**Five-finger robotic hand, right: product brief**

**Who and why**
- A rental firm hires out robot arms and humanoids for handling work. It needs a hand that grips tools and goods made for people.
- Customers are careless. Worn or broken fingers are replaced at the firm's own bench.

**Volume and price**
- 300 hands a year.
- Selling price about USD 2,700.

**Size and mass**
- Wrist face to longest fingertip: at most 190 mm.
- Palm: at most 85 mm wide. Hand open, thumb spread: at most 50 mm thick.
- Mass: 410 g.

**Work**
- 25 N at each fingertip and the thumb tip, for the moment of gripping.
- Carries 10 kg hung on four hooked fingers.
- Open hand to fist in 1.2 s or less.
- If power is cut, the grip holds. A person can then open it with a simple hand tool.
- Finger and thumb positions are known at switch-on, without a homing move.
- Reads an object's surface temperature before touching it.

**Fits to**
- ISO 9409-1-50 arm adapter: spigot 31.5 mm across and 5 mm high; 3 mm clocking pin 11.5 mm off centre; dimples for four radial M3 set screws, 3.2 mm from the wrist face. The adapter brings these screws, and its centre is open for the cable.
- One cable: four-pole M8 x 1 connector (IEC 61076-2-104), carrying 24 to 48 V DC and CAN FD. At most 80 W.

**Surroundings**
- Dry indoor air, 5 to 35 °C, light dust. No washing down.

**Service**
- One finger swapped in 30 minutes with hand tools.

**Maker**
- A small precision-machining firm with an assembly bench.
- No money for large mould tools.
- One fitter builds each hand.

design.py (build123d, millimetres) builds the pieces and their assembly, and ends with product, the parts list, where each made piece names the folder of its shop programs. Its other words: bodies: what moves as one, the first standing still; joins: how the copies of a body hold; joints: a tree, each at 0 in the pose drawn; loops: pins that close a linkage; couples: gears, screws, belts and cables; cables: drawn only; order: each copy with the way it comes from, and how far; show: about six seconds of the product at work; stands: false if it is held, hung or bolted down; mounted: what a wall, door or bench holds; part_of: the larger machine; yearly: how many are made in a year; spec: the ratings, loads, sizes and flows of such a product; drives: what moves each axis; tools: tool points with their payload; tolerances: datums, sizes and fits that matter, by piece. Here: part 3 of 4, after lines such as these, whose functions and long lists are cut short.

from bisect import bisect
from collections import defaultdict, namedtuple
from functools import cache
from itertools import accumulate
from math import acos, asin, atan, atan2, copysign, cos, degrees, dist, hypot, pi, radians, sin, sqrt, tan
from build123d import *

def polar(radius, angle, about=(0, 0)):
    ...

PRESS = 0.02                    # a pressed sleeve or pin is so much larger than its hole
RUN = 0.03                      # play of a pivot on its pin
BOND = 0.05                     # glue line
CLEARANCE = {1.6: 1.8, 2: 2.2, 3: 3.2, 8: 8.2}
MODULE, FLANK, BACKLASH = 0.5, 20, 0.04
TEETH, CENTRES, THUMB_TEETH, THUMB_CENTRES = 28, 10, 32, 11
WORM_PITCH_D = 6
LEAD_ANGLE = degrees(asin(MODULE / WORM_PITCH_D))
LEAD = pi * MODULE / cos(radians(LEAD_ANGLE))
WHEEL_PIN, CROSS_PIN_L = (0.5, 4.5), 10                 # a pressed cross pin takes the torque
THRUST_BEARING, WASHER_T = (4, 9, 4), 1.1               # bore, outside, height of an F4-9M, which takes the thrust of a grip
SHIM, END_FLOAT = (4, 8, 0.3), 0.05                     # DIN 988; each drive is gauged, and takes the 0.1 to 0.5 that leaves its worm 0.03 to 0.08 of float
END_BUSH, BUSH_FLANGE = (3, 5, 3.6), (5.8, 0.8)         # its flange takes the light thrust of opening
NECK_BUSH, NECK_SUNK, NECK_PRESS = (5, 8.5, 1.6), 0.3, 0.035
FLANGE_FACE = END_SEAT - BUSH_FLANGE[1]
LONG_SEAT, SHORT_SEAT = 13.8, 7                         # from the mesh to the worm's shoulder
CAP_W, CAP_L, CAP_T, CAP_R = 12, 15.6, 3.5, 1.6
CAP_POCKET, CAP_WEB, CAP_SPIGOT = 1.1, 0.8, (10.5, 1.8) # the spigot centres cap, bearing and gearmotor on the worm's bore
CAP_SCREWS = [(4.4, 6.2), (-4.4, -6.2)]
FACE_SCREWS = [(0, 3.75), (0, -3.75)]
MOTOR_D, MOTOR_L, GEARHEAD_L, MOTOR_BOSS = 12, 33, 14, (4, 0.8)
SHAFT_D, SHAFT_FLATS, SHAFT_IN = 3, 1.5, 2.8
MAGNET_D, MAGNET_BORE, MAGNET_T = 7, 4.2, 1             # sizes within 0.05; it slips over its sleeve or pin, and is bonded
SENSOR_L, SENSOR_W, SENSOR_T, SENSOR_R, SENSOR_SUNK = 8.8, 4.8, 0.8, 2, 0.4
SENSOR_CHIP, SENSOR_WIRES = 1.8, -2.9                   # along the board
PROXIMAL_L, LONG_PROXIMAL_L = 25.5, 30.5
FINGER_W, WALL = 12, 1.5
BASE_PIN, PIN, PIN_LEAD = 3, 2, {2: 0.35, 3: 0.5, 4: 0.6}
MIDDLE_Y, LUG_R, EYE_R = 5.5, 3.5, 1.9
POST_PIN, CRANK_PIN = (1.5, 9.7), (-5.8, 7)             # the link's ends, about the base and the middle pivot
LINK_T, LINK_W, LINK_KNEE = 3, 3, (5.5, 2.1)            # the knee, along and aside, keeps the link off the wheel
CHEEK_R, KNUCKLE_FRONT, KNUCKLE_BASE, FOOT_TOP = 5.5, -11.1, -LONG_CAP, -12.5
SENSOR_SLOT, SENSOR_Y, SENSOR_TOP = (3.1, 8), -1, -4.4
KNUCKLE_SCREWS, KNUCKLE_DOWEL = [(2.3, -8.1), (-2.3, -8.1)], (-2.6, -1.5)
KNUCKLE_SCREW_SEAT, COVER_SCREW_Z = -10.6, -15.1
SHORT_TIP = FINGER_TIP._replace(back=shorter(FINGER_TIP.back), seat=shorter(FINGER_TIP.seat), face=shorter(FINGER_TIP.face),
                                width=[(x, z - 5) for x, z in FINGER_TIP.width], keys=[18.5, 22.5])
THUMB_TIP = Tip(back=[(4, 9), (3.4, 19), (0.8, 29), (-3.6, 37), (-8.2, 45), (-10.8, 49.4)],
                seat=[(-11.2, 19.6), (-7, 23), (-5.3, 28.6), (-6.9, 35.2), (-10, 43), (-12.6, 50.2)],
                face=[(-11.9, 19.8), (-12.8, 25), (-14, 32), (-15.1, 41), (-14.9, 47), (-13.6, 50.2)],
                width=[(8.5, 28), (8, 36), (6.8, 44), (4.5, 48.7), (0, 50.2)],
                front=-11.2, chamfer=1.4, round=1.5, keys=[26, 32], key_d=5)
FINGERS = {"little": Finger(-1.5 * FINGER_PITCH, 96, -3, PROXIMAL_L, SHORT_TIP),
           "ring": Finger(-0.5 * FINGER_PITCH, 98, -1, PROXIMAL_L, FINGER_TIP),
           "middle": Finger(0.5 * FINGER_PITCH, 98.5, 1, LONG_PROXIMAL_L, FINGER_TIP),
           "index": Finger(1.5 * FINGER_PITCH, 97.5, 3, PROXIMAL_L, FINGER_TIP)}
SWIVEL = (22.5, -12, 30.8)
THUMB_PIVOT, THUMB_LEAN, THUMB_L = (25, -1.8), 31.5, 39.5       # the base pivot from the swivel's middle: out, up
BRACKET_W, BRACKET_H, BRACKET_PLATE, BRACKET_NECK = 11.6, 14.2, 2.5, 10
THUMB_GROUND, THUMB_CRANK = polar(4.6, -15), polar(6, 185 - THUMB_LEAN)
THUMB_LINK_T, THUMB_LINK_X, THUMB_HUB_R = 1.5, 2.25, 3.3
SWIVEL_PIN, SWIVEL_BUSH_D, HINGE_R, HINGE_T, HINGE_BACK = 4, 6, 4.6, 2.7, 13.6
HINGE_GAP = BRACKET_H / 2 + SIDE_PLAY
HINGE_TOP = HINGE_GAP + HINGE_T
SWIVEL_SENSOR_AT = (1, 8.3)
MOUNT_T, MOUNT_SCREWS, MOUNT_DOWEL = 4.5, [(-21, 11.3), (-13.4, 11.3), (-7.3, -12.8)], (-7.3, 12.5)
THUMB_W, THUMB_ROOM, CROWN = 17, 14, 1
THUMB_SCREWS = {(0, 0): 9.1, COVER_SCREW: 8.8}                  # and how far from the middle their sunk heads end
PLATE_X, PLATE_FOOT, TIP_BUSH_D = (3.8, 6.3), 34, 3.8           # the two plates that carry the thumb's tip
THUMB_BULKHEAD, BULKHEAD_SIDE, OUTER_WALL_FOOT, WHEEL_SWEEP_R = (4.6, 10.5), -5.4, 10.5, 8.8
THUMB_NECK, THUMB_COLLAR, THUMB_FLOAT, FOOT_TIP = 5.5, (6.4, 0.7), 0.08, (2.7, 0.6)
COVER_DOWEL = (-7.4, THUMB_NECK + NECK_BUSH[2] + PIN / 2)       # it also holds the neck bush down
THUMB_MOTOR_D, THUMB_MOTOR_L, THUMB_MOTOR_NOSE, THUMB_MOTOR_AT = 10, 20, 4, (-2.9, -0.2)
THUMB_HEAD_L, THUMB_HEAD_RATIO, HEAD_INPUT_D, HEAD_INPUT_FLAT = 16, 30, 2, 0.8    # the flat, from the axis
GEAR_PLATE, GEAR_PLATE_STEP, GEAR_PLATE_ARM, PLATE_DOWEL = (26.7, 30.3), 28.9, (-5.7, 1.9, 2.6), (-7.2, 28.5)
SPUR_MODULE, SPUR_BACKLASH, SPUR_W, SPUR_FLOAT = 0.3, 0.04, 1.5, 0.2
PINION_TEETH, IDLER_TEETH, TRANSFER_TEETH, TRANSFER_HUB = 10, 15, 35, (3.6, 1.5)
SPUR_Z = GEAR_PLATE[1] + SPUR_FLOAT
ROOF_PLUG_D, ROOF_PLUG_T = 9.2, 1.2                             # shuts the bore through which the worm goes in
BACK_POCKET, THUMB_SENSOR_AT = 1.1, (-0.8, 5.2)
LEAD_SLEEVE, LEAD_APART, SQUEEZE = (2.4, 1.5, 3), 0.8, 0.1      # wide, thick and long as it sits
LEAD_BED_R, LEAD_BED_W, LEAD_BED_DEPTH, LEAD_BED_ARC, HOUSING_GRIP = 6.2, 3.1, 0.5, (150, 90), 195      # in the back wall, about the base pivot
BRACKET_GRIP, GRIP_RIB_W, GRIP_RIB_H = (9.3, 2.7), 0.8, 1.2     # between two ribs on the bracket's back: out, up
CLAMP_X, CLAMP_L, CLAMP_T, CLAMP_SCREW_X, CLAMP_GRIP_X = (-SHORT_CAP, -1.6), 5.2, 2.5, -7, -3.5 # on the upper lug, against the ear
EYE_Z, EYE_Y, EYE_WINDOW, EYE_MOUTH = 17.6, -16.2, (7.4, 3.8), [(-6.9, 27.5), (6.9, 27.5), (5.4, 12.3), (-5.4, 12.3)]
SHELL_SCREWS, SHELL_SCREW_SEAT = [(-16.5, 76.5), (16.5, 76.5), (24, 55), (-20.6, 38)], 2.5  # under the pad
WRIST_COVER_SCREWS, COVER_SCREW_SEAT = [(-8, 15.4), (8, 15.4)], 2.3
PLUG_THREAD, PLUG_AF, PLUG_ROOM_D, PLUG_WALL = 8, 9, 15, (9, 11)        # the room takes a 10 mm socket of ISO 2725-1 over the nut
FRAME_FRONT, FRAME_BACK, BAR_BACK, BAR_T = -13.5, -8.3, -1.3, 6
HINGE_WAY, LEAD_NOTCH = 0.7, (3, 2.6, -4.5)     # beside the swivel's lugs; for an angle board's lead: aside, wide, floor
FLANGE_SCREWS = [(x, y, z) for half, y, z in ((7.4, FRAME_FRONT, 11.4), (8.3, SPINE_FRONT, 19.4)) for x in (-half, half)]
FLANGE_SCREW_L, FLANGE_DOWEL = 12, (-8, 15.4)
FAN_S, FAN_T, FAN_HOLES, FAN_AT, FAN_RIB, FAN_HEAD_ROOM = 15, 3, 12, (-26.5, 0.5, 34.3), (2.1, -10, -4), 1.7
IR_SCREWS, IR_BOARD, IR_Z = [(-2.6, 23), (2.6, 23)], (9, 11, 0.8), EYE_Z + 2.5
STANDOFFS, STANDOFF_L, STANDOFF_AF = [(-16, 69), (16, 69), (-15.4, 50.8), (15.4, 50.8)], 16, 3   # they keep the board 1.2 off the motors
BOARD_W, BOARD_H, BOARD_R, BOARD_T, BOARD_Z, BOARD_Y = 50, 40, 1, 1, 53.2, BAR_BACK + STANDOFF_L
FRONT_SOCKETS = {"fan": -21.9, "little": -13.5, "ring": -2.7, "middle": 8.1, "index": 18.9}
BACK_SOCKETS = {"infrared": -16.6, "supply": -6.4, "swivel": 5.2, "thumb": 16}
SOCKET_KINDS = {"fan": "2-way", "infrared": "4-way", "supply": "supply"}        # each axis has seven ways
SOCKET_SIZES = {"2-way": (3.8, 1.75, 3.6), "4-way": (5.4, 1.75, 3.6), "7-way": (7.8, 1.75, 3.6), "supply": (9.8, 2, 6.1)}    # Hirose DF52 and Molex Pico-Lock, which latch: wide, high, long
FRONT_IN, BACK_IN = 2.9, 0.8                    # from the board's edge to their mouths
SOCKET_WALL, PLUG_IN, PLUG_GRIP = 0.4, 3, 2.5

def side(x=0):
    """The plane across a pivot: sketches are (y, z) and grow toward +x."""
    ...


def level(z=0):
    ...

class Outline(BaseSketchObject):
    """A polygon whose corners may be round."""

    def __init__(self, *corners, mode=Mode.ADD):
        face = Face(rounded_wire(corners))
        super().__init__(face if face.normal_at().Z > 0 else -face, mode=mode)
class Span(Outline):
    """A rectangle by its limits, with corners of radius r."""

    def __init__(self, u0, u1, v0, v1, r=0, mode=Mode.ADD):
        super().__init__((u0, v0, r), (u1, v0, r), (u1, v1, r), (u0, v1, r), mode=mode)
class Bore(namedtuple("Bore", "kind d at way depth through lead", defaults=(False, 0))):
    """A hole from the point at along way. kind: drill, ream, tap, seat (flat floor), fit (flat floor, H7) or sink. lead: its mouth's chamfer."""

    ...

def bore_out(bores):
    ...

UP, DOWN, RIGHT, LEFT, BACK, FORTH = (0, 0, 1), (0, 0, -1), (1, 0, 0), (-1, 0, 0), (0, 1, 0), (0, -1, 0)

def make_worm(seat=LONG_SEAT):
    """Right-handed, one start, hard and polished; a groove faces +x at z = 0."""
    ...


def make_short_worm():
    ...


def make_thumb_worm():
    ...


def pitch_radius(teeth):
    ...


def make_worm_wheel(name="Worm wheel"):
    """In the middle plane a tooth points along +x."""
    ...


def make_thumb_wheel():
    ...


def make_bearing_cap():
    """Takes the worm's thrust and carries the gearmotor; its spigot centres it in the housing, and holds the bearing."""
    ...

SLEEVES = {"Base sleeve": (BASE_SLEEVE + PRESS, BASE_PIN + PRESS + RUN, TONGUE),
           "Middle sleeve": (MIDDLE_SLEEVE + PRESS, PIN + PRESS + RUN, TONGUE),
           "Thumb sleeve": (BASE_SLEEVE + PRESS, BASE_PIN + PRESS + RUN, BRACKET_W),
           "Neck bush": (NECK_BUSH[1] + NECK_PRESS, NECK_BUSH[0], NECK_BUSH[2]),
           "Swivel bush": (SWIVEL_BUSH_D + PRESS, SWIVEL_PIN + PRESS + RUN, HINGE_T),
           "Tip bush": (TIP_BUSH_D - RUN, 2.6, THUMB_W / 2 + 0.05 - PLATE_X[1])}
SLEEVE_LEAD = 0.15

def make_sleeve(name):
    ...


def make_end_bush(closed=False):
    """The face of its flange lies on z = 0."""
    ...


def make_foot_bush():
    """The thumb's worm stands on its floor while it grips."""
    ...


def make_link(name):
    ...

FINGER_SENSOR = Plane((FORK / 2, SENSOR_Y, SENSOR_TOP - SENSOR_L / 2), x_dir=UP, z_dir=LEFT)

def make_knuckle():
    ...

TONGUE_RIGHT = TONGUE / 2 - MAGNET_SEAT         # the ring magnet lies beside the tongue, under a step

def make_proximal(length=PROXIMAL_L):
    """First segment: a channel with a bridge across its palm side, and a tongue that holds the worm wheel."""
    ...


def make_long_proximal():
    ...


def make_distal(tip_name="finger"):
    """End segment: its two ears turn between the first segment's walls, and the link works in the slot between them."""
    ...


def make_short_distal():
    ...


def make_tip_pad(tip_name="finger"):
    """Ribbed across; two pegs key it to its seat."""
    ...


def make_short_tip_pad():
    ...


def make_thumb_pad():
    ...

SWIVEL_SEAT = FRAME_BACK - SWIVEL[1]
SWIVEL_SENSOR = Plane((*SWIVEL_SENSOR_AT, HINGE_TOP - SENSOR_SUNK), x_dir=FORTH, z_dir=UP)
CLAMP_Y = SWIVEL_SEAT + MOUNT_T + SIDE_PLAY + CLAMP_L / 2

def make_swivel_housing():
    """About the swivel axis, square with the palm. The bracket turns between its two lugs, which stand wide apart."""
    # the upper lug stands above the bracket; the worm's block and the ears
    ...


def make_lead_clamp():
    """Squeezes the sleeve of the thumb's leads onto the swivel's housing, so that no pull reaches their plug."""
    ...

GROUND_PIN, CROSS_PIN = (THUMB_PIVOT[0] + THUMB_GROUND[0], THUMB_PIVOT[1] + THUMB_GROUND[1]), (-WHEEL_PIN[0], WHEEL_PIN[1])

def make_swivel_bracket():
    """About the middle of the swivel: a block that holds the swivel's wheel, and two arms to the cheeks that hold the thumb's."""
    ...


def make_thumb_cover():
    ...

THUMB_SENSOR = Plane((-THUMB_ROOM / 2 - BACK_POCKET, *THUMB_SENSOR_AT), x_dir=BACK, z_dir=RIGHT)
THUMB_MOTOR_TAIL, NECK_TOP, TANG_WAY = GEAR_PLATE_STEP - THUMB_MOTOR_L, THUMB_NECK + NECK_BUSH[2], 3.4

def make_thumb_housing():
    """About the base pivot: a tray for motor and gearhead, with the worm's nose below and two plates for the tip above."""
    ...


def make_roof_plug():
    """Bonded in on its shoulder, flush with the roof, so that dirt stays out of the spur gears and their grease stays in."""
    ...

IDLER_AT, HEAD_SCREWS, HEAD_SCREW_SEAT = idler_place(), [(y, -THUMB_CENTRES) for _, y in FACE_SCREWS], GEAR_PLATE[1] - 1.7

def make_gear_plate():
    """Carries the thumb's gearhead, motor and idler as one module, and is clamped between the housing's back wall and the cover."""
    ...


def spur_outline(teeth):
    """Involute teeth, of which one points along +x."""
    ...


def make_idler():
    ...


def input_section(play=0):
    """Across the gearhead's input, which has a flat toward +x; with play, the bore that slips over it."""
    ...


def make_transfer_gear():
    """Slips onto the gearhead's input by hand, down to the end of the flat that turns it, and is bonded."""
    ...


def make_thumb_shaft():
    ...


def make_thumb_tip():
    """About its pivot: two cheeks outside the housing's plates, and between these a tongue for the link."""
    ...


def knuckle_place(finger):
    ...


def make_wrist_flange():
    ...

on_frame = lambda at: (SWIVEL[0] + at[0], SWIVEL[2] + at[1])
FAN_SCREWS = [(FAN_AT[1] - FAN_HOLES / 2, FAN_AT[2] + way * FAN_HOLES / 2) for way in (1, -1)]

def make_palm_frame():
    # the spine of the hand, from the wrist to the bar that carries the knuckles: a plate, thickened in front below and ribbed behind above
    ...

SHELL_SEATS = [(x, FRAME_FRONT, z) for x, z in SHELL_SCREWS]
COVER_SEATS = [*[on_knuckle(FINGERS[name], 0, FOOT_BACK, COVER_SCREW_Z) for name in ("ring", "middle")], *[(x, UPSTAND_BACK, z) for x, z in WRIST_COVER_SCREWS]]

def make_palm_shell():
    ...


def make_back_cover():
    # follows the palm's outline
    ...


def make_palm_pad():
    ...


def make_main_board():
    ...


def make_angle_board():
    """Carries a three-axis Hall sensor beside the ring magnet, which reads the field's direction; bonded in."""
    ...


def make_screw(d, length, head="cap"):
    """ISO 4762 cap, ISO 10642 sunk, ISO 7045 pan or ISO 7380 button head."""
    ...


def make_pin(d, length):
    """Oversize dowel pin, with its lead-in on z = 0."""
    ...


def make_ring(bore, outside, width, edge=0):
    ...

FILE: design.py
@cache
def make_inner_ring():
    """The thrust bearing's shaft washer, with its balls and cage; the fixed washer lies under them, on z = 0."""
    bore, outside, height = THRUST_BEARING
    with BuildPart() as ring:
        with BuildSketch(Plane.XZ):
            Span(bore / 2, outside / 2 - 0.1, height - WASHER_T, height)
            Span(bore / 2 + 0.4, outside / 2 - 0.4, WASHER_T + RUN, height - WASHER_T)
        revolve(axis=Axis.Z)
    return ring.part


MOTOR_SHAFT_L, MOTOR_THREAD = CAP_T - CAP_POCKET + SHAFT_IN, 2.8


@cache
def make_gearmotor():
    """Planetary head, coreless motor and Hall pick-up in one can; its face lies on z = 0."""
    r = MOTOR_D / 2
    with BuildPart() as motor:
        with BuildSketch(Plane.XZ):
            Outline((SHAFT_D / 2 + 0.03, MOTOR_BOSS[1]), (MOTOR_BOSS[0] / 2, MOTOR_BOSS[1]), (MOTOR_BOSS[0] / 2, 0), (r, 0), (r, -GEARHEAD_L), (r - 0.1, -GEARHEAD_L),
                    (r - 0.1, 0.5 - MOTOR_L), (r - 0.6, -MOTOR_L), (0, -MOTOR_L), (0, -2), (SHAFT_D / 2 + 0.03, -2))
        revolve(axis=Axis.Z)
        bore_out(Bore("seat", 1.6, (*at, 0), DOWN, MOTOR_THREAD) for at in FACE_SCREWS)
    return motor.part


HEAD_INPUT_L, THUMB_NOSE_L = SPUR_Z + SPUR_W - GEAR_PLATE[0], GEAR_PLATE[1] - GEAR_PLATE_STEP
THUMB_SHAFT_OUT = GEAR_PLATE[0] - THUMB_HEAD_L - THUMB_BULKHEAD[1] + SHAFT_IN


@cache
def make_thumb_gearhead():
    """Planetary, with a shaft at each end; the face with the input and the screw holes lies on z = 0."""
    r = MOTOR_D / 2
    with BuildPart() as head:
        with BuildSketch(Plane.XZ):
            Outline((HEAD_INPUT_D / 2 + 2 * RUN, MOTOR_BOSS[1]), (MOTOR_BOSS[0] / 2, MOTOR_BOSS[1]), (MOTOR_BOSS[0] / 2, 0), (r, 0), (r, 0.3 - THUMB_HEAD_L), (r - 0.3, -THUMB_HEAD_L),
                    (SHAFT_D / 2 + RUN, -THUMB_HEAD_L), (SHAFT_D / 2 + RUN, 2 - THUMB_HEAD_L), (HEAD_INPUT_D / 2 + 2 * RUN, 2 - THUMB_HEAD_L))
        revolve(axis=Axis.Z)
        bore_out(Bore("seat", 1.6, (*at, 0), DOWN, MOTOR_THREAD) for at in FACE_SCREWS)
    return head.part


@cache
def make_gearhead_input():
    with BuildPart() as shaft:
        with BuildSketch(level(HEAD_INPUT_L)):
            add(input_section())
        extrude(amount=-SPUR_W - TRANSFER_HUB[1])
        chamfer(shaft.edges().group_by(Axis.Z)[-1], SLEEVE_LEAD)
        with BuildSketch(level(2.5 - THUMB_HEAD_L)):
            Circle(HEAD_INPUT_D / 2)
        extrude(amount=HEAD_INPUT_L - SPUR_W - TRANSFER_HUB[1] + THUMB_HEAD_L - 2.5)
    return shaft.part


@cache
def make_thumb_motor():
    """Coreless; its face lies on z = 0, under the threaded nose, and its lead leaves the middle of its tail."""
    r = THUMB_MOTOR_D / 2
    with BuildPart() as motor:
        with BuildSketch(Plane.XZ):
            Outline((0.5 + RUN, THUMB_NOSE_L), (THUMB_MOTOR_NOSE / 2, THUMB_NOSE_L), (THUMB_MOTOR_NOSE / 2, 0), (r, 0), (r, 0.5 - THUMB_MOTOR_L), (r - 0.5, -THUMB_MOTOR_L),
                    (0, -THUMB_MOTOR_L), (0, -2), (0.5 + RUN, -2))
        revolve(axis=Axis.Z)
    return motor.part


@cache
def make_thumb_pinion():
    """The motor's shaft, with the pinion that it is sold with."""
    with BuildPart() as pinion:
        extrude(spur_outline(PINION_TEETH), amount=SPUR_W, dir=UP)
        Cylinder(0.5, SPUR_Z - GEAR_PLATE_STEP + 1.9, align=(Align.CENTER, Align.CENTER, Align.MAX))
    return pinion.part


@cache
def make_motor_shaft(length=MOTOR_SHAFT_L):
    """The gearmotor's output, with the two flats that turn the worm."""
    with BuildPart() as shaft:
        with BuildSketch(level(-1.9)):
            Circle(SHAFT_D / 2)
        extrude(amount=length + 1.9)
        with BuildSketch(level(length)):
            Rectangle(SHAFT_D, SHAFT_D)
            Rectangle(SHAFT_FLATS, SHAFT_D, mode=Mode.SUBTRACT)
        extrude(amount=-SHAFT_IN - 0.2, mode=Mode.SUBTRACT)
    return shaft.part


@cache
def make_fan():
    with BuildPart() as fan:
        with BuildSketch():
            RectangleRounded(FAN_S, FAN_S, 1)
            Circle(FAN_S / 2 - 0.6, mode=Mode.SUBTRACT)
            Circle(3.5)
            with GridLocations(FAN_HOLES, FAN_HOLES, 2, 2):
                Circle(CLEARANCE[1.6] / 2, mode=Mode.SUBTRACT)
        extrude(amount=FAN_T)
        with BuildSketch():
            with PolarLocations(5.2, 3):
                Rectangle(4, 0.8)
        extrude(amount=0.5)
        with PolarLocations(4.9, 7):
            with Locations(Location((0, 0, 1.8), (35, 0, 0))):
                Box(3.2, 2.8, 0.3)
    return fan.part


@cache
def make_infrared_module():
    with BuildPart() as module:
        with BuildSketch():
            RectangleRounded(*IR_BOARD[:2], 0.8)
            with Locations([(x, z - IR_Z) for x, z in IR_SCREWS]):
                Circle(CLEARANCE[1.6] / 2, mode=Mode.SUBTRACT)
        extrude(amount=IR_BOARD[2])
        with BuildSketch(level(IR_BOARD[2])):
            with Locations((0, EYE_Z - IR_Z)):
                RectangleRounded(EYE_WINDOW[0] + 0.6, EYE_WINDOW[1] + 0.6, 0.5)
        extrude(amount=FRAME_FRONT - EYE_Y - IR_BOARD[2] - 0.2)
        with Locations((0, EYE_Z - IR_Z, FRAME_FRONT - EYE_Y - 0.2)):
            Hole(1.2, 0.3)
    return module.part


PLUG_TOP, PLUG_COLLAR, PLUG_L, PLUG_NUT = 6, 3, 11, (10, 2.5)


@cache
def make_wrist_plug():
    """Panel plug with four pins, for mounting from behind; its collar seats on z = 0."""
    # the barrel has the M8 x 1 coupling thread of IEC 61076-2-104, which takes the panel nut and then the cordset
    r = PLUG_THREAD / 2
    with BuildPart() as plug:
        with BuildSketch(Plane.XZ):
            Outline((0, PLUG_TOP), (r - 1, PLUG_TOP), (r - 0.5, PLUG_COLLAR), (r, PLUG_COLLAR), (r, 0.4 - PLUG_L), (r - 0.4, -PLUG_L), (2.9, -PLUG_L), (2.9, 7 - PLUG_L), (0, 7 - PLUG_L))
        revolve(axis=Axis.Z)
        with BuildSketch():
            RegularPolygon(PLUG_AF / 2, 6, major_radius=False, rotation=30)
        extrude(amount=PLUG_COLLAR)
        with BuildSketch(level(7 - PLUG_L)):
            with Locations((-1.7, 0.5), (1.7, 0.5), (-1.1, -1.45), (1.1, -1.45)):
                Circle(0.5)
        extrude(amount=-5.5)
    return plug.part


@cache
def make_plug_nut():
    with BuildPart() as nut:
        with BuildSketch():
            RegularPolygon(PLUG_NUT[0] / 2, 6, major_radius=False)
        extrude(amount=-PLUG_NUT[1])
        Hole(PLUG_THREAD / 2)
    return nut.part


def keyed_section(kind, grow=0):
    """Across a lead's plug: two cut corners key it."""
    width, height, _ = SOCKET_SIZES[kind]
    half, low, high = width / 2 - SOCKET_WALL + grow, SOCKET_WALL - grow, height - SOCKET_WALL + grow
    with BuildSketch() as section:
        Outline((-half, low), (half, low), (half, high - 0.4), (half - 0.4, high), (0.4 - half, high), (-half, high - 0.4))
    return section.sketch


@cache
def make_socket(kind):
    """Stands on y = 0, with its mouth on z = 0."""
    width, height, length = SOCKET_SIZES[kind]
    with BuildPart() as socket:
        Box(width, height, length, align=(Align.CENTER, Align.MIN, Align.MIN))
        extrude(keyed_section(kind), amount=PLUG_IN, dir=UP, mode=Mode.SUBTRACT)
    return socket.part


@cache
def make_lead_plug(kind):
    with BuildPart() as plug:
        extrude(keyed_section(kind, PRESS / 2).moved(Pos(0, 0, PLUG_IN)), amount=PLUG_IN + PLUG_GRIP, dir=DOWN)
    return plug.part


@cache
def make_lead_sleeve():
    """Stretched over the thumb's two leads, which run along z."""
    wide, thick, long = LEAD_SLEEVE
    with BuildPart() as sleeve:
        with BuildSketch():
            RectangleRounded(wide, thick, 0.4)
            SlotCenterToCenter(LEAD_APART, LEAD_APART, mode=Mode.SUBTRACT)
        extrude(amount=long / 2, both=True)
    return sleeve.part


STUD_L, STANDOFF_THREAD = 3, 5


@cache
def make_standoff():
    with BuildPart() as standoff:
        with BuildSketch():
            RegularPolygon(STANDOFF_AF / 2, 6, major_radius=False, rotation=30)
        extrude(amount=STANDOFF_L)
        Cylinder(1, STUD_L, align=(Align.CENTER, Align.CENTER, Align.MAX))
        bore_out([Bore("seat", 2, (0, 0, STANDOFF_L), DOWN, STANDOFF_THREAD)])
    return standoff.part


# ---------------------------------------------------------------- Where each copy stands, what holds it, and the order of assembly
PLACES, BODIES = defaultdict(list), defaultdict(list, palm=[])
JOINS, JOINTS, LOOPS, COUPLES, DRIVES, TOOLS = [], [], [], [], [], []
ALONG_X = Location(side())          # lays a piece's own z along a pivot, and its x toward the digit's back

FRICTION = 0.12                     # hard steel on bronze, in grease
PAYLOAD = 10                        # kg, hung on four fingers
TIP_FORCE = 25                      # N at each pad: 2.1 N m at a finger's base and 2.4 at the thumb's, through the links


def at_joint(rated, peak, rpm, teeth=TEETH, foot=0):
    """What a gearhead's output gives at the joint, after the friction of the mesh, of the worm's journals and foot, and of the pivot."""
    slide = tan(radians(LEAD_ANGLE) + atan(FRICTION / cos(radians(FLANK))))
    aside = hypot(slide, tan(radians(FLANK)))
    worm_lever = slide * WORM_PITCH_D / 2 + FRICTION * (aside * (END_BUSH[0] + NECK_BUSH[0]) / 4 + foot / 3)
    gain = (pitch_radius(teeth) - FRICTION * hypot(1, aside) * BASE_PIN / 2) / worm_lever
    return {"rated": round(rated * gain, 2), "peak": round(peak * gain, 2), "speed": round(6 * rpm / teeth)}


# The thumb's motor reaches its gearhead's output through 3.5 x 30 to 1, which pass 72% of the work.
THUMB_MOTOR, THUMB_YIELD, THUMB_RATIO = (0.0016, 0.0041, 33600), 0.72, THUMB_HEAD_RATIO * TRANSFER_TEETH / PINION_TEETH
FINGER_DRIVE = at_joint(0.12, 0.26, 420)
THUMB_DRIVE = at_joint(*[torque * THUMB_RATIO * THUMB_YIELD for torque in THUMB_MOTOR[:2]], THUMB_MOTOR[2] / THUMB_RATIO, THUMB_TEETH, FOOT_TIP[0])


def spot(place, *point):
    return [round(v, 4) for v in (place * Pos(*point)).position]


def aim(place, way):
    return [round(v, 6) for v in (place * Pos(*way)).position - place.position]


def put(piece, place, body, *holds):
    """Sets one more copy in its place; holds are (other copy, kind of join)."""
    PLACES[piece].append(place)
    copy = f"{piece}-{len(PLACES[piece])}"
    BODIES[body].append(copy)
    JOINS.extend([copy, *hold] for hold in holds)
    return copy


def enter(copies, place, way, travel=15):
    """A step of the order: the copies come from that side of the place."""
    return {"put": copies if isinstance(copies, list) else [copies], "from": aim(place, way), "travel": travel}


def screw_in(size, place, seats, way, body):
    """A step that drives screws along way until their heads bear on the seats."""
    return enter([put(f"Screw {size}", place * Location(Plane(seat, z_dir=-Vector(way))), body) for seat in seats], place, tuple(-Vector(way)), 12)


def press_pin(d, length, place, body, *into):
    """A pin about the place's origin, along its x; it goes in from +x."""
    return put(f"Pin {d}x{length}", place * Pos(-length / 2, 0, 0) * ALONG_X, body, *[(copy, "press") for copy in into])


def pin_along(way, *middle):
    """The place of a pin that goes in from that side."""
    return Location(Plane(middle, x_dir=way, z_dir=UP if way[2] == 0 else RIGHT))


def hinge(name, on, moves, place, way=RIGHT, **more):
    JOINTS.append({"name": name, "type": "hinge", "on": on, "moves": moves, "at": spot(place, 0, 0, 0), "axis": aim(place, way), **more})


def in_mesh(worm, wheel, teeth=TEETH):
    """The worm's place, turned until its groove takes the wheel's nearest tooth."""
    worm_at, wheel_at = (wheel.inverse() * worm).position, (worm.inverse() * wheel).position
    tooth = round(degrees(atan2(worm_at.Y, worm_at.X)) * teeth / 360) * 360 / teeth
    along = (worm.inverse() * wheel * Pos(*polar(pitch_radius(teeth), tooth))).position.Z
    return worm * Rot(0, 0, degrees(atan2(wheel_at.Y, wheel_at.X)) - 360 * along / LEAD)


def screwed_along(step, mesh):
    """A worm that finds its wheel in place is turned in."""
    return {**step, "lead": LEAD, "at": spot(mesh, 0, 0, 0)}


Drive = namedtuple("Drive", "bush worm rest motor tail")


def fit_drive(joint, housing, mesh, seat, wheel, wheel_place):
    """A worm in its two bushes and on its shim and thrust bearing, and its gearmotor on the cap. mesh: z runs along the worm, away from the motor."""
    rotor, turned, floor = f"{joint} worm", in_mesh(mesh, wheel_place), -seat - SHIM[2] - THRUST_BEARING[2]
    bearing, cap_place, face = mesh * Pos(0, 0, floor), mesh * Pos(0, 0, floor + CAP_POCKET), Pos(0, 0, floor + CAP_POCKET - CAP_T)
    worm = put("Worm" if seat == LONG_SEAT else "Short worm", turned, rotor)
    bush = put("End bush", mesh * Pos(0, 0, FLANGE_FACE), "palm", (housing, "press"))
    neck = put("Neck bush", mesh * Pos(0, 0, NECK_SUNK + NECK_BUSH[2] / 2 - seat), "palm", (housing, "press"))
    shim = put("Shim", bearing * Pos(0, 0, THRUST_BEARING[2]), rotor)
    rings = [put("Thrust bearing outer", bearing, "palm"), put("Thrust bearing inner", bearing, rotor)]
    motor = [put("Gearmotor", mesh * face, "palm"), put("Gearmotor shaft", turned * face, rotor)]
    capped = [{"put": motor}, enter(put("Bearing cap", cap_place, "palm"), mesh, UP, 8), screw_in("M1.6x3 pan", cap_place, [(*at, CAP_WEB - CAP_T) for at in FACE_SCREWS], DOWN, "palm")]
    hinge(rotor, "palm", rotor, mesh, UP)
    COUPLES.append({"follows": rotor, "drive": joint, "ratio": -TEETH, "between": [worm, wheel]})
    DRIVES.append({"joint": joint, "by": motor, **FINGER_DRIVE})
    return Drive(enter(bush, mesh, DOWN, 28), enter(worm, mesh, DOWN, 28), [enter(neck, mesh, DOWN, 8), enter(shim, mesh, DOWN, 6), enter(rings, mesh, DOWN, 6)],
                 [{"group": f"{joint} motor", "steps": capped}, enter(f"@{joint} motor", mesh, DOWN, 8),
                  screw_in("M1.6x6", cap_place, [(*at, -CAP_T) for at in CAP_SCREWS], UP, "palm")], mesh * face * Pos(0, 0, -MOTOR_L))


def fit_angle_board(place, housing, body, way=UP):
    return enter(put("Angle board", place, body, (housing, "glue")), place, way, 22)


def link_place(ground, crank, x):
    """A link between two pins, with its knee toward the digit's back and its far face at x."""
    start, end = Vector(x, *ground), Vector(x, *crank)
    return Location(Plane(start, x_dir=end - start, z_dir=RIGHT))


MOTOR_TAILS, ANGLE_BOARDS = {}, {}


def fit_finger(name, finger):
    base, long, short = knuckle_place(finger), finger.length == LONG_PROXIMAL_L, finger.tip is SHORT_TIP
    middle, post = base * Pos(0, MIDDLE_Y, finger.length), base * Pos(0, *POST_PIN)
    crank, (near, far, rod) = middle * Pos(0, *CRANK_PIN), (f"{name} {part}" for part in ("proximal", "distal", "link"))
    knuckle = put("Knuckle", base, "palm")
    proximal = put("Long proximal" if long else "Proximal", base, near)
    wheel = put("Worm wheel", base * ALONG_X, near)
    sleeve = put("Base sleeve", base * ALONG_X, near, (proximal, "press"), (wheel, "press"))
    magnet = put("Ring magnet", base * Pos(TONGUE_RIGHT + BOND, 0, 0) * ALONG_X, near, (sleeve, "glue"))
    distal = put("Short distal" if short else "Distal", middle, far)
    pad = put("Short tip pad" if short else "Tip pad", middle, far, (distal, "glue"))
    link = put("Long finger link" if long else "Finger link", base * link_place(POST_PIN, (MIDDLE_Y + CRANK_PIN[0], finger.length + CRANK_PIN[1]), -LINK_T / 2), rod)
    hinge(f"{name} base", "palm", near, base, range=[0, 90])
    hinge(f"{name} middle", near, far, middle)
    hinge(rod, "palm", rod, post)
    LOOPS.append({"between": [rod, far], "at": spot(crank, 0, 0, 0), "axis": aim(crank, RIGHT)})
    TOOLS.append({"on": pad, "at": spot(middle, 0, *finger.tip.face[2]), "payload_kg": PAYLOAD / len(FINGERS)})
    drive = fit_drive(f"{name} base", knuckle, base * Pos(0, CENTRES, 0), LONG_SEAT, wheel, base * ALONG_X)
    MOTOR_TAILS[name], ANGLE_BOARDS[name] = drive.tail, base * Location(FINGER_SENSOR)
    tip_steps = [{"put": [distal]}, enter(put("Middle sleeve", middle * ALONG_X, far, (distal, "press")), base, RIGHT), enter(pad, base, FORTH),
                 enter(link, base, FORTH), enter(press_pin(PIN, 8, crank, far, distal), base, RIGHT)]
    digit_steps = [{"put": [proximal]}, enter(wheel, base, DOWN), enter(sleeve, base, LEFT),
                   enter(press_pin(PIN, 8, base * Pos(0, *WHEEL_PIN), near, proximal, wheel), base, RIGHT), enter(magnet, base, RIGHT),
                   {"group": f"{name} tip", "steps": tip_steps}, enter(f"@{name} tip", base, UP, 35),
                   enter(press_pin(PIN, FINGER_W, middle, near, proximal), base, RIGHT)]
    # The finger is pinned first, so that the worm draws itself into mesh.
    steps = [{"put": [knuckle]}, drive.bush, fit_angle_board(ANGLE_BOARDS[name], knuckle, "palm", LEFT),
             {"group": f"{name} digit", "steps": digit_steps}, {**enter(f"@{name} digit", base, FORTH, 20), "turn": {"at": spot(base, 0, 0, 0), "axis": aim(base, RIGHT), "angle": 80}},
             enter([press_pin(BASE_PIN, FINGER_W, base, "palm", knuckle), press_pin(PIN, 8, post, "palm", knuckle)], base, RIGHT),
             screwed_along(drive.worm, base * Pos(0, CENTRES, 0)), *drive.rest, *drive.motor]
    return [{"group": f"{name} finger", "steps": steps}, enter(f"@{name} finger", base, UP, 60),
            screw_in("M2x10", base, [(*at, KNUCKLE_SCREW_SEAT) for at in KNUCKLE_SCREWS], DOWN, "palm")]


AT_SWIVEL = Pos(*SWIVEL)
AT_BRACKET = AT_SWIVEL * Rot(0, 0, -90)
AT_THUMB_PIVOT = AT_BRACKET * Pos(0, *THUMB_PIVOT)
AT_THUMB = AT_THUMB_PIVOT * Rot(-THUMB_LEAN, 0, 0)
AT_THUMB_TIP = AT_THUMB_PIVOT * Pos(0, *polar(THUMB_L, 90 - THUMB_LEAN))
# The sleeves on the thumb's leads: z runs toward the plug, and the motor's lead lies toward +x.
ON_HOUSING = AT_THUMB * Location(Plane((LEAD_SLEEVE[1] / 2 - THUMB_ROOM / 2 - LEAD_BED_DEPTH, *polar(LEAD_BED_R, HOUSING_GRIP)),
                                       x_dir=(0, *polar(1, HOUSING_GRIP)), z_dir=(0, *polar(1, HOUSING_GRIP + 90))))
ON_BRACKET = AT_BRACKET * Location(Plane((-(BRACKET_W + LEAD_SLEEVE[1]) / 2, *BRACKET_GRIP), x_dir=BACK, z_dir=UP))
IN_CLAMP = AT_SWIVEL * Location(Plane((CLAMP_GRIP_X, CLAMP_Y, HINGE_TOP + (LEAD_SLEEVE[1] - SQUEEZE) / 2), x_dir=LEFT, z_dir=BACK))


def fit_thumb_gears(worm_place):
    """Motor, spur gears and gearhead on their plate, as the steps that build this module aside."""
    head_place, motor_place = AT_THUMB * Pos(0, -THUMB_CENTRES, GEAR_PLATE[0]) * Rot(0, 0, 90), AT_THUMB * Pos(*THUMB_MOTOR_AT, GEAR_PLATE_STEP)
    train, turn, places = [((0, -THUMB_CENTRES), TRANSFER_TEETH), (IDLER_AT, IDLER_TEETH), (THUMB_MOTOR_AT, PINION_TEETH)], 0, []
    for (at, teeth), (mate_at, mate_teeth) in zip(train, train[1:] + train[:1]):
        places.append(AT_THUMB * Pos(*at, SPUR_Z) * Rot(0, 0, turn))
        toward = degrees(atan2(mate_at[1] - at[1], mate_at[0] - at[0]))
        turn = toward + 180 + ((toward - turn) * teeth / 360 - 0.5) * 360 / mate_teeth
    head = [put("Thumb gearhead", head_place, "thumb housing"), put("Thumb gearhead input", head_place * Rot(0, 0, -90), "thumb transfer gear"),
            put("Thumb gearhead output", worm_place * Pos(0, 0, THUMB_HEAD_L - GEAR_PLATE[0]), "thumb base worm")]
    plate, gear = put("Gear plate", AT_THUMB, "thumb housing"), put("Transfer gear", places[0], "thumb transfer gear", (head[1], "glue"))
    idler = put("Idler", places[1], "thumb idler")
    motor = [put("Thumb motor", motor_place, "thumb housing"), put("Thumb motor pinion", places[2], "thumb rotor")]
    for body, place in zip(("thumb transfer gear", "thumb idler", "thumb rotor"), places):
        hinge(body, "thumb housing", body, place, DOWN)
    COUPLES.extend([{"follows": "thumb transfer gear", "drive": "thumb base worm", "ratio": THUMB_HEAD_RATIO, "between": head[1:], "unit": True},
                    {"follows": "thumb idler", "drive": "thumb transfer gear", "ratio": -TRANSFER_TEETH / IDLER_TEETH, "between": [idler, gear]},
                    {"follows": "thumb rotor", "drive": "thumb idler", "ratio": -IDLER_TEETH / PINION_TEETH, "between": [motor[1], idler]}])
    DRIVES.append({"joint": "thumb base", "by": motor, **THUMB_DRIVE})
    return [{"put": [plate]}, enter(press_pin(PIN, 5, AT_THUMB * pin_along(LEFT, 1.5 - THUMB_ROOM / 2, *PLATE_DOWEL), "thumb housing", plate), AT_THUMB, LEFT),
            enter(press_pin(PIN, 3, AT_THUMB * pin_along(UP, *IDLER_AT, GEAR_PLATE_STEP + 1.55), "thumb housing", plate), AT_THUMB, UP),
            enter(motor, AT_THUMB, DOWN, 6), enter(head, AT_THUMB, DOWN, 8), screw_in("M1.6x4", AT_THUMB, [(*at, HEAD_SCREW_SEAT) for at in HEAD_SCREWS], DOWN, "thumb housing"),
            enter(gear, AT_THUMB, UP, 6), enter(idler, AT_THUMB, UP, 4)]

def fit_thumb(swivel_wheel):
    """The thumb on its bracket, as the steps that build it aside."""
    wheel_place, ground, crank = AT_THUMB * Rot(180, 0, 0) * ALONG_X, AT_THUMB_PIVOT * Pos(0, *THUMB_GROUND), AT_THUMB_TIP * Pos(0, *THUMB_CRANK)
    mesh = AT_THUMB * Pos(0, -THUMB_CENTRES, 0) * Rot(180, 0, 0)
    worm_place = in_mesh(mesh, wheel_place, THUMB_TEETH)
    bracket, wheel = put("Swivel bracket", AT_BRACKET, "thumb bracket"), put("Thumb wheel", wheel_place, "thumb bracket")
    sleeve = put("Thumb sleeve", AT_THUMB_PIVOT * ALONG_X, "thumb bracket", (bracket, "press"), (wheel, "press"))
    magnet = put("Ring magnet", AT_THUMB_PIVOT * Pos(BOND - BRACKET_W / 2, 0, 0) * ALONG_X, "thumb bracket", (sleeve, "glue"))
    housing, worm = put("Thumb housing", AT_THUMB, "thumb housing"), put("Thumb worm", worm_place, "thumb base worm")
    tip = put("Thumb tip", AT_THUMB_TIP, "thumb tip")
    pad = put("Thumb pad", AT_THUMB_TIP, "thumb tip", (tip, "glue"))
    eye = (AT_THUMB_PIVOT.inverse() * crank).position
    link = put("Thumb link", AT_THUMB_PIVOT * link_place(THUMB_GROUND, (eye.Y, eye.Z), THUMB_LINK_X), "thumb link")
    hinge("thumb base", "thumb bracket", "thumb housing", AT_THUMB, range=[-48, 12])
    hinge("thumb tip", "thumb housing", "thumb tip", AT_THUMB_TIP)
    hinge("thumb link", "thumb bracket", "thumb link", ground)
    hinge("thumb base worm", "thumb housing", "thumb base worm", mesh, UP)
    LOOPS.append({"between": ["thumb link", "thumb tip"], "at": spot(crank, 0, 0, 0), "axis": aim(crank, RIGHT)})
    COUPLES.append({"follows": "thumb base worm", "drive": "thumb base", "ratio": THUMB_TEETH, "between": [worm, wheel]})
    TOOLS.append({"on": pad, "at": spot(AT_THUMB_TIP, 0, *THUMB_TIP.face[2]), "payload_kg": PAYLOAD / len(FINGERS)})
    ANGLE_BOARDS["thumb"], bush_x = AT_THUMB * Location(THUMB_SENSOR), PLATE_X[1] + SLEEVES["Tip bush"][2] / 2
    return [{"group": "thumb tray", "steps": [{"put": [housing]}, enter(put("Foot bush", mesh * Pos(0, 0, FLANGE_FACE), "thumb housing", (housing, "press")), mesh, DOWN, 55),
                                              fit_angle_board(ANGLE_BOARDS["thumb"], housing, "thumb housing"),
                                              enter(put("Lead sleeve", ON_HOUSING, "thumb housing", (housing, "glue")), AT_THUMB, RIGHT)]},
            {"group": "thumb gears", "steps": fit_thumb_gears(worm_place)},
            {"group": "thumb end", "steps": [{"put": [tip]}, enter(pad, AT_THUMB_TIP, FORTH),
                                             enter(press_pin(PIN, 6, crank * Pos(THUMB_LINK_X + THUMB_LINK_T - 3, 0, 0), "thumb tip", tip), crank, RIGHT),
                                             enter(link, crank, RIGHT, 2)]},
            {"put": [bracket]}, enter(swivel_wheel, AT_BRACKET, LEFT),
            enter(press_pin(PIN, CROSS_PIN_L, AT_BRACKET * pin_along(UP, *CROSS_PIN, 0), "thumb bracket", bracket, swivel_wheel), AT_BRACKET, UP),
            enter(put("Ring magnet", AT_BRACKET * Pos(0, 0, BRACKET_H / 2 - MAGNET_T - BOND), "thumb bracket", (bracket, "glue")), AT_BRACKET, UP),
            enter(wheel, AT_BRACKET, UP), enter(sleeve, AT_BRACKET, RIGHT), enter(magnet, AT_BRACKET, LEFT), enter("@thumb tray", AT_BRACKET, UP, 25),
            enter(put("Thumb shaft", AT_THUMB * ALONG_X, "thumb housing"), AT_THUMB, RIGHT), screwed_along(enter(worm, mesh, DOWN, 55), mesh),
            enter(put("Neck bush", mesh * Pos(0, 0, NECK_BUSH[2] / 2 - NECK_TOP), "thumb housing", (housing, "press")), mesh, DOWN, 42),
            enter(press_pin(PIN, 12, AT_THUMB * Pos(THUMB_ROOM / 2 - 5, *COVER_DOWEL), "thumb housing", housing), AT_THUMB, RIGHT), enter("@thumb gears", AT_THUMB, RIGHT, 20),
            screw_in("M1.6x5 sunk", AT_THUMB, [(-top, *at) for at, top in THUMB_SCREWS.items()], RIGHT, "thumb housing"),
            enter(put("Roof plug", AT_THUMB * Pos(0, -THUMB_CENTRES, PLATE_FOOT - ROOF_PLUG_T), "thumb housing", (housing, "glue")), AT_THUMB, UP),
            {"put": ["@thumb end"], "path": [aim(AT_THUMB, (0, -1.5, 5.8)), aim(AT_THUMB, (0, -6.5, 40))]},
            *[step for way in (1, -1) for step in (
                enter(put("Tip bush", AT_THUMB_TIP * Pos(way * bush_x, 0, 0) * ALONG_X, "thumb housing"), AT_THUMB, (way, 0, 0)),
                screw_in("M2.5x5 button", AT_THUMB_TIP, [(way * (2 * bush_x - PLATE_X[1]), 0, 0)], (-way, 0, 0), "thumb housing"))],
            enter(press_pin(PIN, CROSS_PIN_L, ground * Pos(0.6, 0, 0), "thumb bracket", bracket, wheel), ground, RIGHT),
            enter(put("Lead sleeve", ON_BRACKET, "thumb bracket", (bracket, "glue")), AT_BRACKET, LEFT, 5),
            enter(put("Thumb cover", AT_THUMB, "thumb housing"), AT_THUMB, RIGHT),
            screw_in("M1.6x5 sunk", AT_THUMB, [(top, *at) for at, top in THUMB_SCREWS.items()], LEFT, "thumb housing")], bracket


def fit_swivel():
    wheel_place, mesh = AT_SWIVEL * Location(Plane(Plane.XY.origin, x_dir=BACK, z_dir=DOWN)), AT_SWIVEL * Location(Plane((0, CENTRES, 0), x_dir=BACK, z_dir=RIGHT))
    housing, wheel = put("Swivel housing", AT_SWIVEL, "palm"), put("Worm wheel", wheel_place, "thumb bracket")
    hinge("thumb swivel", "palm", "thumb bracket", AT_SWIVEL, DOWN, range=[0, 90])
    thumb_steps, bracket = fit_thumb(wheel)
    drive = fit_drive("thumb swivel", housing, mesh, SHORT_SEAT, wheel, wheel_place)
    MOTOR_TAILS["swivel"], ANGLE_BOARDS["swivel"] = drive.tail, AT_SWIVEL * Location(SWIVEL_SENSOR)
    steps = [{"put": [housing]},
             *[enter(put("Swivel bush", AT_SWIVEL * Pos(0, 0, way * (HINGE_GAP + HINGE_T / 2)), "palm", (housing, "press")), AT_SWIVEL, (0, 0, way)) for way in (1, -1)],
             drive.bush, fit_angle_board(ANGLE_BOARDS["swivel"], housing, "palm"),
             {"group": "thumb", "steps": thumb_steps}, {"put": ["@thumb"], "path": [[0.6, -0.9, 0], [18, 0, 0]]},
             enter(press_pin(SWIVEL_PIN, 20, AT_SWIVEL * pin_along(UP, 0, 0, 0), "thumb bracket", bracket, wheel), AT_SWIVEL, UP, 22),
             screwed_along(drive.worm, mesh), *drive.rest, *drive.motor,
             enter(put("Lead sleeve", IN_CLAMP, "palm"), AT_SWIVEL, UP, 8), enter(put("Lead clamp", AT_SWIVEL * Pos(0, CLAMP_Y, HINGE_TOP), "palm"), AT_SWIVEL, UP, 8),
             screw_in("M1.6x5 pan", AT_SWIVEL, [(CLAMP_SCREW_X, CLAMP_Y, HINGE_TOP + CLAMP_T)], DOWN, "palm")]
    return [{"group": "thumb unit", "steps": steps}, enter("@thumb unit", AT_SWIVEL, BACK, 45),
            screw_in("M2x8", AT_SWIVEL, [(x, SWIVEL_SEAT + MOUNT_T, z) for x, z in MOUNT_SCREWS], FORTH, "palm")]


WORLD = Location()
AT_BOARD = Location(Plane((0, BOARD_Y, BOARD_Z), x_dir=LEFT, z_dir=BACK))
SOCKETS = {name: Location(Plane((x, y, BOARD_Z - BOARD_H / 2 + inset), x_dir=way, z_dir=UP))
           for row, y, inset, way in ((FRONT_SOCKETS, BOARD_Y, FRONT_IN, LEFT), (BACK_SOCKETS, BOARD_Y + BOARD_T, BACK_IN, RIGHT)) for name, x in row.items()}
socket_kind = lambda name: SOCKET_KINDS.get(name, "7-way")


def fit_board():
    """Every lead comes with its plug on, and is pushed up into its socket last."""
    board = put("Main board", AT_BOARD, "palm")
    sockets = {name: put(f"Socket {socket_kind(name)}", place, "palm", (board, "solder")) for name, place in SOCKETS.items()}
    steps = [{"put": [board]}, *[enter([sockets[name] for name in row], WORLD, way, 5) for row, way in ((FRONT_SOCKETS, FORTH), (BACK_SOCKETS, BACK))]]
    return [{"group": "board", "steps": steps}, enter("@board", WORLD, BACK), screw_in("M2x5", WORLD, [(x, BOARD_Y + BOARD_T, z) for x, z in STANDOFFS], FORTH, "palm"),
            enter([put(f"Plug {socket_kind(name)}", place, "palm", (sockets[name], "press")) for name, place in SOCKETS.items()], WORLD, DOWN, 5)]


def fit_hand():
    flange, frame = put("Wrist flange", WORLD, "palm"), put("Palm frame", WORLD, "palm")
    shell, (dowel_x, dowel_z) = put("Palm shell", WORLD, "palm"), on_frame(MOUNT_DOWEL)
    dowels = [enter(press_pin(PIN, 6, knuckle_place(f) * pin_along(UP, *KNUCKLE_DOWEL, KNUCKLE_BASE - 0.4), "palm", frame), knuckle_place(f), UP) for f in FINGERS.values()]
    fingers = [step for name, finger in FINGERS.items() for step in fit_finger(name, finger)]
    return [{"put": [flange]}, enter(put("Wrist plug", Pos(0, 0, PLUG_WALL[1]), "palm"), WORLD, UP, 25), enter(put("Plug nut", Pos(0, 0, PLUG_WALL[0]), "palm"), WORLD, DOWN, 12),
            enter(press_pin(PIN, 6, pin_along(FORTH, FLANGE_DOWEL[0], FRAME_BACK + 0.4, FLANGE_DOWEL[1]), "palm", flange), WORLD, FORTH),
            enter(frame, WORLD, FORTH), screw_in("M3x12 sunk", WORLD, FLANGE_SCREWS, BACK, "palm"), *dowels,
            enter(press_pin(PIN, 6, pin_along(BACK, dowel_x, FRAME_BACK, dowel_z), "palm", frame), WORLD, BACK), *fit_swivel(),
            enter([put("Standoff", Location(Plane((x, BAR_BACK, z), x_dir=RIGHT, z_dir=BACK)), "palm") for x, z in STANDOFFS], WORLD, BACK), *fingers,
            enter(put("Fan", Location(Plane(FAN_AT, x_dir=BACK, z_dir=LEFT)), "palm"), WORLD, LEFT),
            screw_in("M1.6x5 pan", WORLD, [(FAN_AT[0] - FAN_T, y, z) for y, z in FAN_SCREWS], RIGHT, "palm"),
            enter(put("Infrared module", Location(Plane((0, FRAME_FRONT, IR_Z), x_dir=RIGHT, z_dir=FORTH)), "palm"), WORLD, FORTH),
            screw_in("M1.6x4", WORLD, [(x, FRAME_FRONT - IR_BOARD[2], z) for x, z in IR_SCREWS], BACK, "palm"), *fit_board(),
            enter(shell, WORLD, FORTH, 45), screw_in("M2x6", WORLD, [(x, y - SHELL_SCREW_SEAT, z) for x, y, z in SHELL_SEATS], BACK, "palm"),
            enter(put("Palm pad", WORLD, "palm", (shell, "glue")), WORLD, FORTH),
            enter(put("Back cover", WORLD, "palm"), WORLD, BACK, 30), screw_in("M2x5", WORLD, [(x, y + COVER_SCREW_SEAT, z) for x, y, z in COVER_SEATS], FORTH, "palm")]


ORDER = fit_hand()


# ---------------------------------------------------------------- Leads
def at(point, way, body="palm", place=WORLD):
    return [body, spot(place, *point), aim(place, Vector(way).normalized())]


def into_socket(name, aside=0):
    """The last stretch of a lead: up into its plug at the board's lower edge."""
    x, y, z = (SOCKETS[name] * Pos(0, SOCKET_SIZES[socket_kind(name)][1] / 2, -PLUG_GRIP)).position
    return [at((x + aside, y, z - drop), UP) for drop in (1.5, 0)]


def lead(d, colour, *through):
    return {"d": d, "finish": f"{colour} plastic", "through": list(through)}


def hang_into(name, aside, x, y, z=31.5):
    """From a lead that comes down at x, y: a half turn, and up into its plug."""
    end = into_socket(name, aside)
    start = Vector(x, y, z)
    reach = (Vector(*end[0][1][:2], z) - start) / 2
    drop = Vector(DOWN) * reach.length
    return [*[at(tuple(start + reach * (1 - c) + drop * s), reach * s + drop * c) for c, s in (polar(1, turn) for turn in range(0, 181, 45))], end[-1]]


def finger_leads(name):
    tail, base = MOTOR_TAILS[name].position, knuckle_place(FINGERS[name])
    inward = min(tail.X + LEAD_NOTCH[0], 21.4)
    aside = copysign(1.5, inward - tail.X)
    return [lead(0.8, "red", at((0, 0, 0), DOWN, place=MOTOR_TAILS[name]), *hang_into(name, -aside, tail.X, tail.Y)),
            lead(0.6, "white", at((SENSOR_WIRES, 0, SENSOR_T), (-1, 0, 0.4), place=ANGLE_BOARDS[name]), at((LEAD_NOTCH[0], SENSOR_Y + 0.5, KNUCKLE_BASE - BAR_T), DOWN, place=base),
                 at((inward, -0.2, 46.5), DOWN), at((inward, 3, 42.2), (0, 1, -0.4)), at((inward, 6, 37), DOWN), *hang_into(name, aside, inward, 6))]


def in_thumb(*points):
    return [at(point, way, "thumb housing", AT_THUMB) for point, way in points]


def through_sleeve(place, body, aside):
    return [at((aside, 0, way * LEAD_SLEEVE[2] / 2), UP, body, place) for way in (-1, 1)]


def thumb_way(aside):
    """Round the base pivot, down a loop on the bracket's back, up and round a loop over the swivel's axis, and through the clamp to the board."""
    back, (out, _), over, bed = -BRACKET_W / 2 - 0.55, BRACKET_GRIP, HINGE_TOP + 1.7, LEAD_BED_ARC[0]
    on_bracket = lambda point, way: at(point, way, "thumb bracket", AT_BRACKET)
    return [*in_thumb(((back - 0.2, *polar(LEAD_BED_R + aside + 0.2, bed)), (0, *polar(1, bed + 90)))), *through_sleeve(ON_HOUSING, "thumb housing", aside),
            on_bracket((back + 0.05, out + 4.4, aside - 6.1), FORTH), on_bracket((back, out + aside, -1.7), UP), *through_sleeve(ON_BRACKET, "thumb bracket", aside),
            on_bracket((back + 0.6 + aside / 2, 7.1 + aside, 9.3), (0.4, -0.5, 0.77)),
            at((1.2, -0.6 - aside, over), (-1, -0.2, 0), place=AT_SWIVEL), at((CLAMP_GRIP_X - aside, 3.8, over - 0.6), (0, 1, -0.1), place=AT_SWIVEL),
            *through_sleeve(IN_CLAMP, "palm", aside), at((CLAMP_GRIP_X - aside, HINGE_BACK + 0.4, HINGE_TOP + 0.5), (0, 1, -0.25), place=AT_SWIVEL),
            at((SWIVEL[0] + CLAMP_GRIP_X - aside, 5.4, 36.5), DOWN), at((SWIVEL[0] + CLAMP_GRIP_X - aside, 5.4, 30), DOWN),
            at((17.8 - aside, 11, 24.6), (-0.3, 1, 0)), *into_socket("thumb", -2 * aside)]


CABLES = [
    lead(1.2, "black", at((0, 0, PLUG_WALL[1] + PLUG_TOP), UP), at((-1.5, 8, 22.6), (-0.3, 1, 0.1)), *into_socket("supply")),
    *[cable for name in FINGERS for cable in finger_leads(name)],
    lead(0.8, "red", at((0.8, MOTOR_D / 2 - 0.1, 0), BACK, place=Pos(MOTOR_TAILS["swivel"].position)), at((-20.5, 8.2, 25.6), (0.6, 0.2, -0.8)), at((-13, 8.5, 23.4), (1, 0.15, 0)), at((-1, 11.5, 25), (1, 0.5, 0.2)),
         *into_socket("swivel", -1.5)),
    lead(0.6, "white", at((SENSOR_WIRES, 0, SENSOR_T), (-1, 0, 0.5), place=ANGLE_BOARDS["swivel"]), at((SWIVEL[0] + SWIVEL_SENSOR_AT[0], 3.2, 41.2), (0, 1, -0.5)), at((23.5, 5.4, 34), DOWN),
         at((15, 9.5, 22.9), (-1, 0.5, 0)), *into_socket("swivel", 1.5)),
    lead(0.8, "black", *in_thumb(((*THUMB_MOTOR_AT, THUMB_MOTOR_TAIL - 0.4), (-0.8, -0.6, 0)), ((-5.7, -3.1, 7), (-0.4, -0.7, -0.6))), *thumb_way(LEAD_APART / 2)),
    lead(0.6, "black", *in_thumb(((THUMB_SENSOR.origin.X + SENSOR_T + 0.3, THUMB_SENSOR_AT[0] + SENSOR_WIRES, THUMB_SENSOR_AT[1]), (0.2, -0.7, -0.7))), *thumb_way(-LEAD_APART / 2)),
    lead(1, "white", at((-2, FRAME_FRONT - 0.7, IR_Z - IR_BOARD[1] / 2), (-1, 0, -1)), at((-8, FRAME_FRONT - 0.9, 13.6), LEFT), at((-11.8, FRAME_FRONT - 1.3, 13.4), LEFT),
         at((-15.5, -10.9, 13.4), BACK), at((-15.5, 6, 17), (0, 1, 0.7)), *into_socket("infrared")),
    *[lead(0.6, colour, at((FAN_AT[0] - FAN_T / 2 + aside, 4, FAN_AT[2] - FAN_S / 2), DOWN), at((-24.8 + aside, 7.8, 23.8), (1, 1.4, 0)), *into_socket("fan", aside))
      for colour, aside in (("red", -0.5), ("black", 0.5))]]

if __name__ == "__main__":
    assembly = Compound(children=[
        *[place * make_wrist_flange() for place in PLACES["Wrist flange"]],  # Wrist flange
        *[place * make_palm_frame() for place in PLACES["Palm frame"]],  # Palm frame
        *[place * make_palm_shell() for place in PLACES["Palm shell"]],  # Palm shell
        *[place * make_back_cover() for place in PLACES["Back cover"]],  # Back cover
        *[place * make_palm_pad() for place in PLACES["Palm pad"]],  # Palm pad
        *[place * make_knuckle() for place in PLACES["Knuckle"]],  # Knuckle
        *[place * make_proximal() for place in PLACES["Proximal"]],  # Proximal
        *[place * make_long_proximal() for place in PLACES["Long proximal"]],  # Long proximal
        *[place * make_distal() for place in PLACES["Distal"]],  # Distal
        *[place * make_short_distal() for place in PLACES["Short distal"]],  # Short distal
        *[place * make_tip_pad() for place in PLACES["Tip pad"]],  # Tip pad
        *[place * make_short_tip_pad() for place in PLACES["Short tip pad"]],  # Short tip pad
        *[place * make_link("Finger link") for place in PLACES["Finger link"]],  # Finger link
        *[place * make_link("Long finger link") for place in PLACES["Long finger link"]],  # Long finger link
        *[place * make_swivel_housing() for place in PLACES["Swivel housing"]],  # Swivel housing
        *[place * make_lead_clamp() for place in PLACES["Lead clamp"]],  # Lead clamp
        *[place * make_swivel_bracket() for place in PLACES["Swivel bracket"]],  # Swivel bracket
        *[place * make_thumb_housing() for place in PLACES["Thumb housing"]],  # Thumb housing
        *[place * make_thumb_cover() for place in PLACES["Thumb cover"]],  # Thumb cover
        *[place * make_roof_plug() for place in PLACES["Roof plug"]],  # Roof plug
        *[place * make_thumb_shaft() for place in PLACES["Thumb shaft"]],  # Thumb shaft
        *[place * make_thumb_tip() for place in PLACES["Thumb tip"]],  # Thumb tip
        *[place * make_thumb_pad() for place in PLACES["Thumb pad"]],  # Thumb pad
        *[place * make_link("Thumb link") for place in PLACES["Thumb link"]],  # Thumb link
        *[place * make_worm() for place in PLACES["Worm"]],  # Worm
        *[place * make_short_worm() for place in PLACES["Short worm"]],  # Short worm
        *[place * make_thumb_worm() for place in PLACES["Thumb worm"]],  # Thumb worm
        *[place * make_worm_wheel() for place in PLACES["Worm wheel"]],  # Worm wheel
        *[place * make_thumb_wheel() for place in PLACES["Thumb wheel"]],  # Thumb wheel
        *[place * make_gear_plate() for place in PLACES["Gear plate"]],  # Gear plate
        *[place * make_idler() for place in PLACES["Idler"]],  # Idler
        *[place * make_transfer_gear() for place in PLACES["Transfer gear"]],  # Transfer gear
        *[place * make_bearing_cap() for place in PLACES["Bearing cap"]],  # Bearing cap
        *[place * make_sleeve("Base sleeve") for place in PLACES["Base sleeve"]],  # Base sleeve
        *[place * make_sleeve("Middle sleeve") for place in PLACES["Middle sleeve"]],  # Middle sleeve
        *[place * make_sleeve("Thumb sleeve") for place in PLACES["Thumb sleeve"]],  # Thumb sleeve
        *[place * make_end_bush() for place in PLACES["End bush"]],  # End bush
        *[place * make_foot_bush() for place in PLACES["Foot bush"]],  # Foot bush
        *[place * make_sleeve("Neck bush") for place in PLACES["Neck bush"]],  # Neck bush
        *[place * make_sleeve("Swivel bush") for place in PLACES["Swivel bush"]],  # Swivel bush
        *[place * make_sleeve("Tip bush") for place in PLACES["Tip bush"]],  # Tip bush
        *[place * make_main_board() for place in PLACES["Main board"]],  # Main board
        *[place * make_angle_board() for place in PLACES["Angle board"]],  # Angle board
        *[place * make_gearmotor() for place in PLACES["Gearmotor"]],  # Gearmotor
        *[place * make_motor_shaft() for place in PLACES["Gearmotor shaft"]],  # Gearmotor shaft
        *[place * make_thumb_motor() for place in PLACES["Thumb motor"]],  # Thumb motor
        *[place * make_thumb_pinion() for place in PLACES["Thumb motor pinion"]],  # Thumb motor pinion
        *[place * make_thumb_gearhead() for place in PLACES["Thumb gearhead"]],  # Thumb gearhead
        *[place * make_gearhead_input() for place in PLACES["Thumb gearhead input"]],  # Thumb gearhead input
        *[place * make_motor_shaft(THUMB_SHAFT_OUT) for place in PLACES["Thumb gearhead output"]],  # Thumb gearhead output
        *[place * make_ring(THRUST_BEARING[0] + 0.2, THRUST_BEARING[1], WASHER_T, 0.1) for place in PLACES["Thrust bearing outer"]],  # Thrust bearing outer
        *[place * make_inner_ring() for place in PLACES["Thrust bearing inner"]],  # Thrust bearing inner
        *[place * make_ring(SHIM[0] + RUN, *SHIM[1:]) for place in PLACES["Shim"]],  # Shim
        *[place * make_ring(MAGNET_BORE, MAGNET_D, MAGNET_T) for place in PLACES["Ring magnet"]],  # Ring magnet
        *[place * make_fan() for place in PLACES["Fan"]],  # Fan
        *[place * make_infrared_module() for place in PLACES["Infrared module"]],  # Infrared module
        *[place * make_wrist_plug() for place in PLACES["Wrist plug"]],  # Wrist plug
        *[place * make_plug_nut() for place in PLACES["Plug nut"]],  # Plug nut
        *[place * make_socket("2-way") for place in PLACES["Socket 2-way"]],  # Socket 2-way
        *[place * make_socket("4-way") for place in PLACES["Socket 4-way"]],  # Socket 4-way
        *[place * make_socket("7-way") for place in PLACES["Socket 7-way"]],  # Socket 7-way
        *[place * make_socket("supply") for place in PLACES["Socket supply"]],  # Socket supply
        *[place * make_lead_plug("2-way") for place in PLACES["Plug 2-way"]],  # Plug 2-way
        *[place * make_lead_plug("4-way") for place in PLACES["Plug 4-way"]],  # Plug 4-way
        *[place * make_lead_plug("7-way") for place in PLACES["Plug 7-way"]],  # Plug 7-way
        *[place * make_lead_plug("supply") for place in PLACES["Plug supply"]],  # Plug supply
        *[place * make_lead_sleeve() for place in PLACES["Lead sleeve"]],  # Lead sleeve
        *[place * make_standoff() for place in PLACES["Standoff"]],  # Standoff
        *[place * make_pin(2, 3) for place in PLACES["Pin 2x3"]],  # Pin 2x3
        *[place * make_pin(2, 5) for place in PLACES["Pin 2x5"]],  # Pin 2x5
        *[place * make_pin(2, 6) for place in PLACES["Pin 2x6"]],  # Pin 2x6
        *[place * make_pin(2, 8) for place in PLACES["Pin 2x8"]],  # Pin 2x8
        *[place * make_pin(2, 10) for place in PLACES["Pin 2x10"]],  # Pin 2x10
        *[place * make_pin(2, 12) for place in PLACES["Pin 2x12"]],  # Pin 2x12
        *[place * make_pin(3, 12) for place in PLACES["Pin 3x12"]],  # Pin 3x12
        *[place * make_pin(4, 20) for place in PLACES["Pin 4x20"]],  # Pin 4x20
        *[place * make_screw(1.6, 3, "pan") for place in PLACES["Screw M1.6x3 pan"]],  # Screw M1.6x3 pan
        *[place * make_screw(1.6, 4) for place in PLACES["Screw M1.6x4"]],  # Screw M1.6x4
        *[place * make_screw(1.6, 5, "pan") for place in PLACES["Screw M1.6x5 pan"]],  # Screw M1.6x5 pan
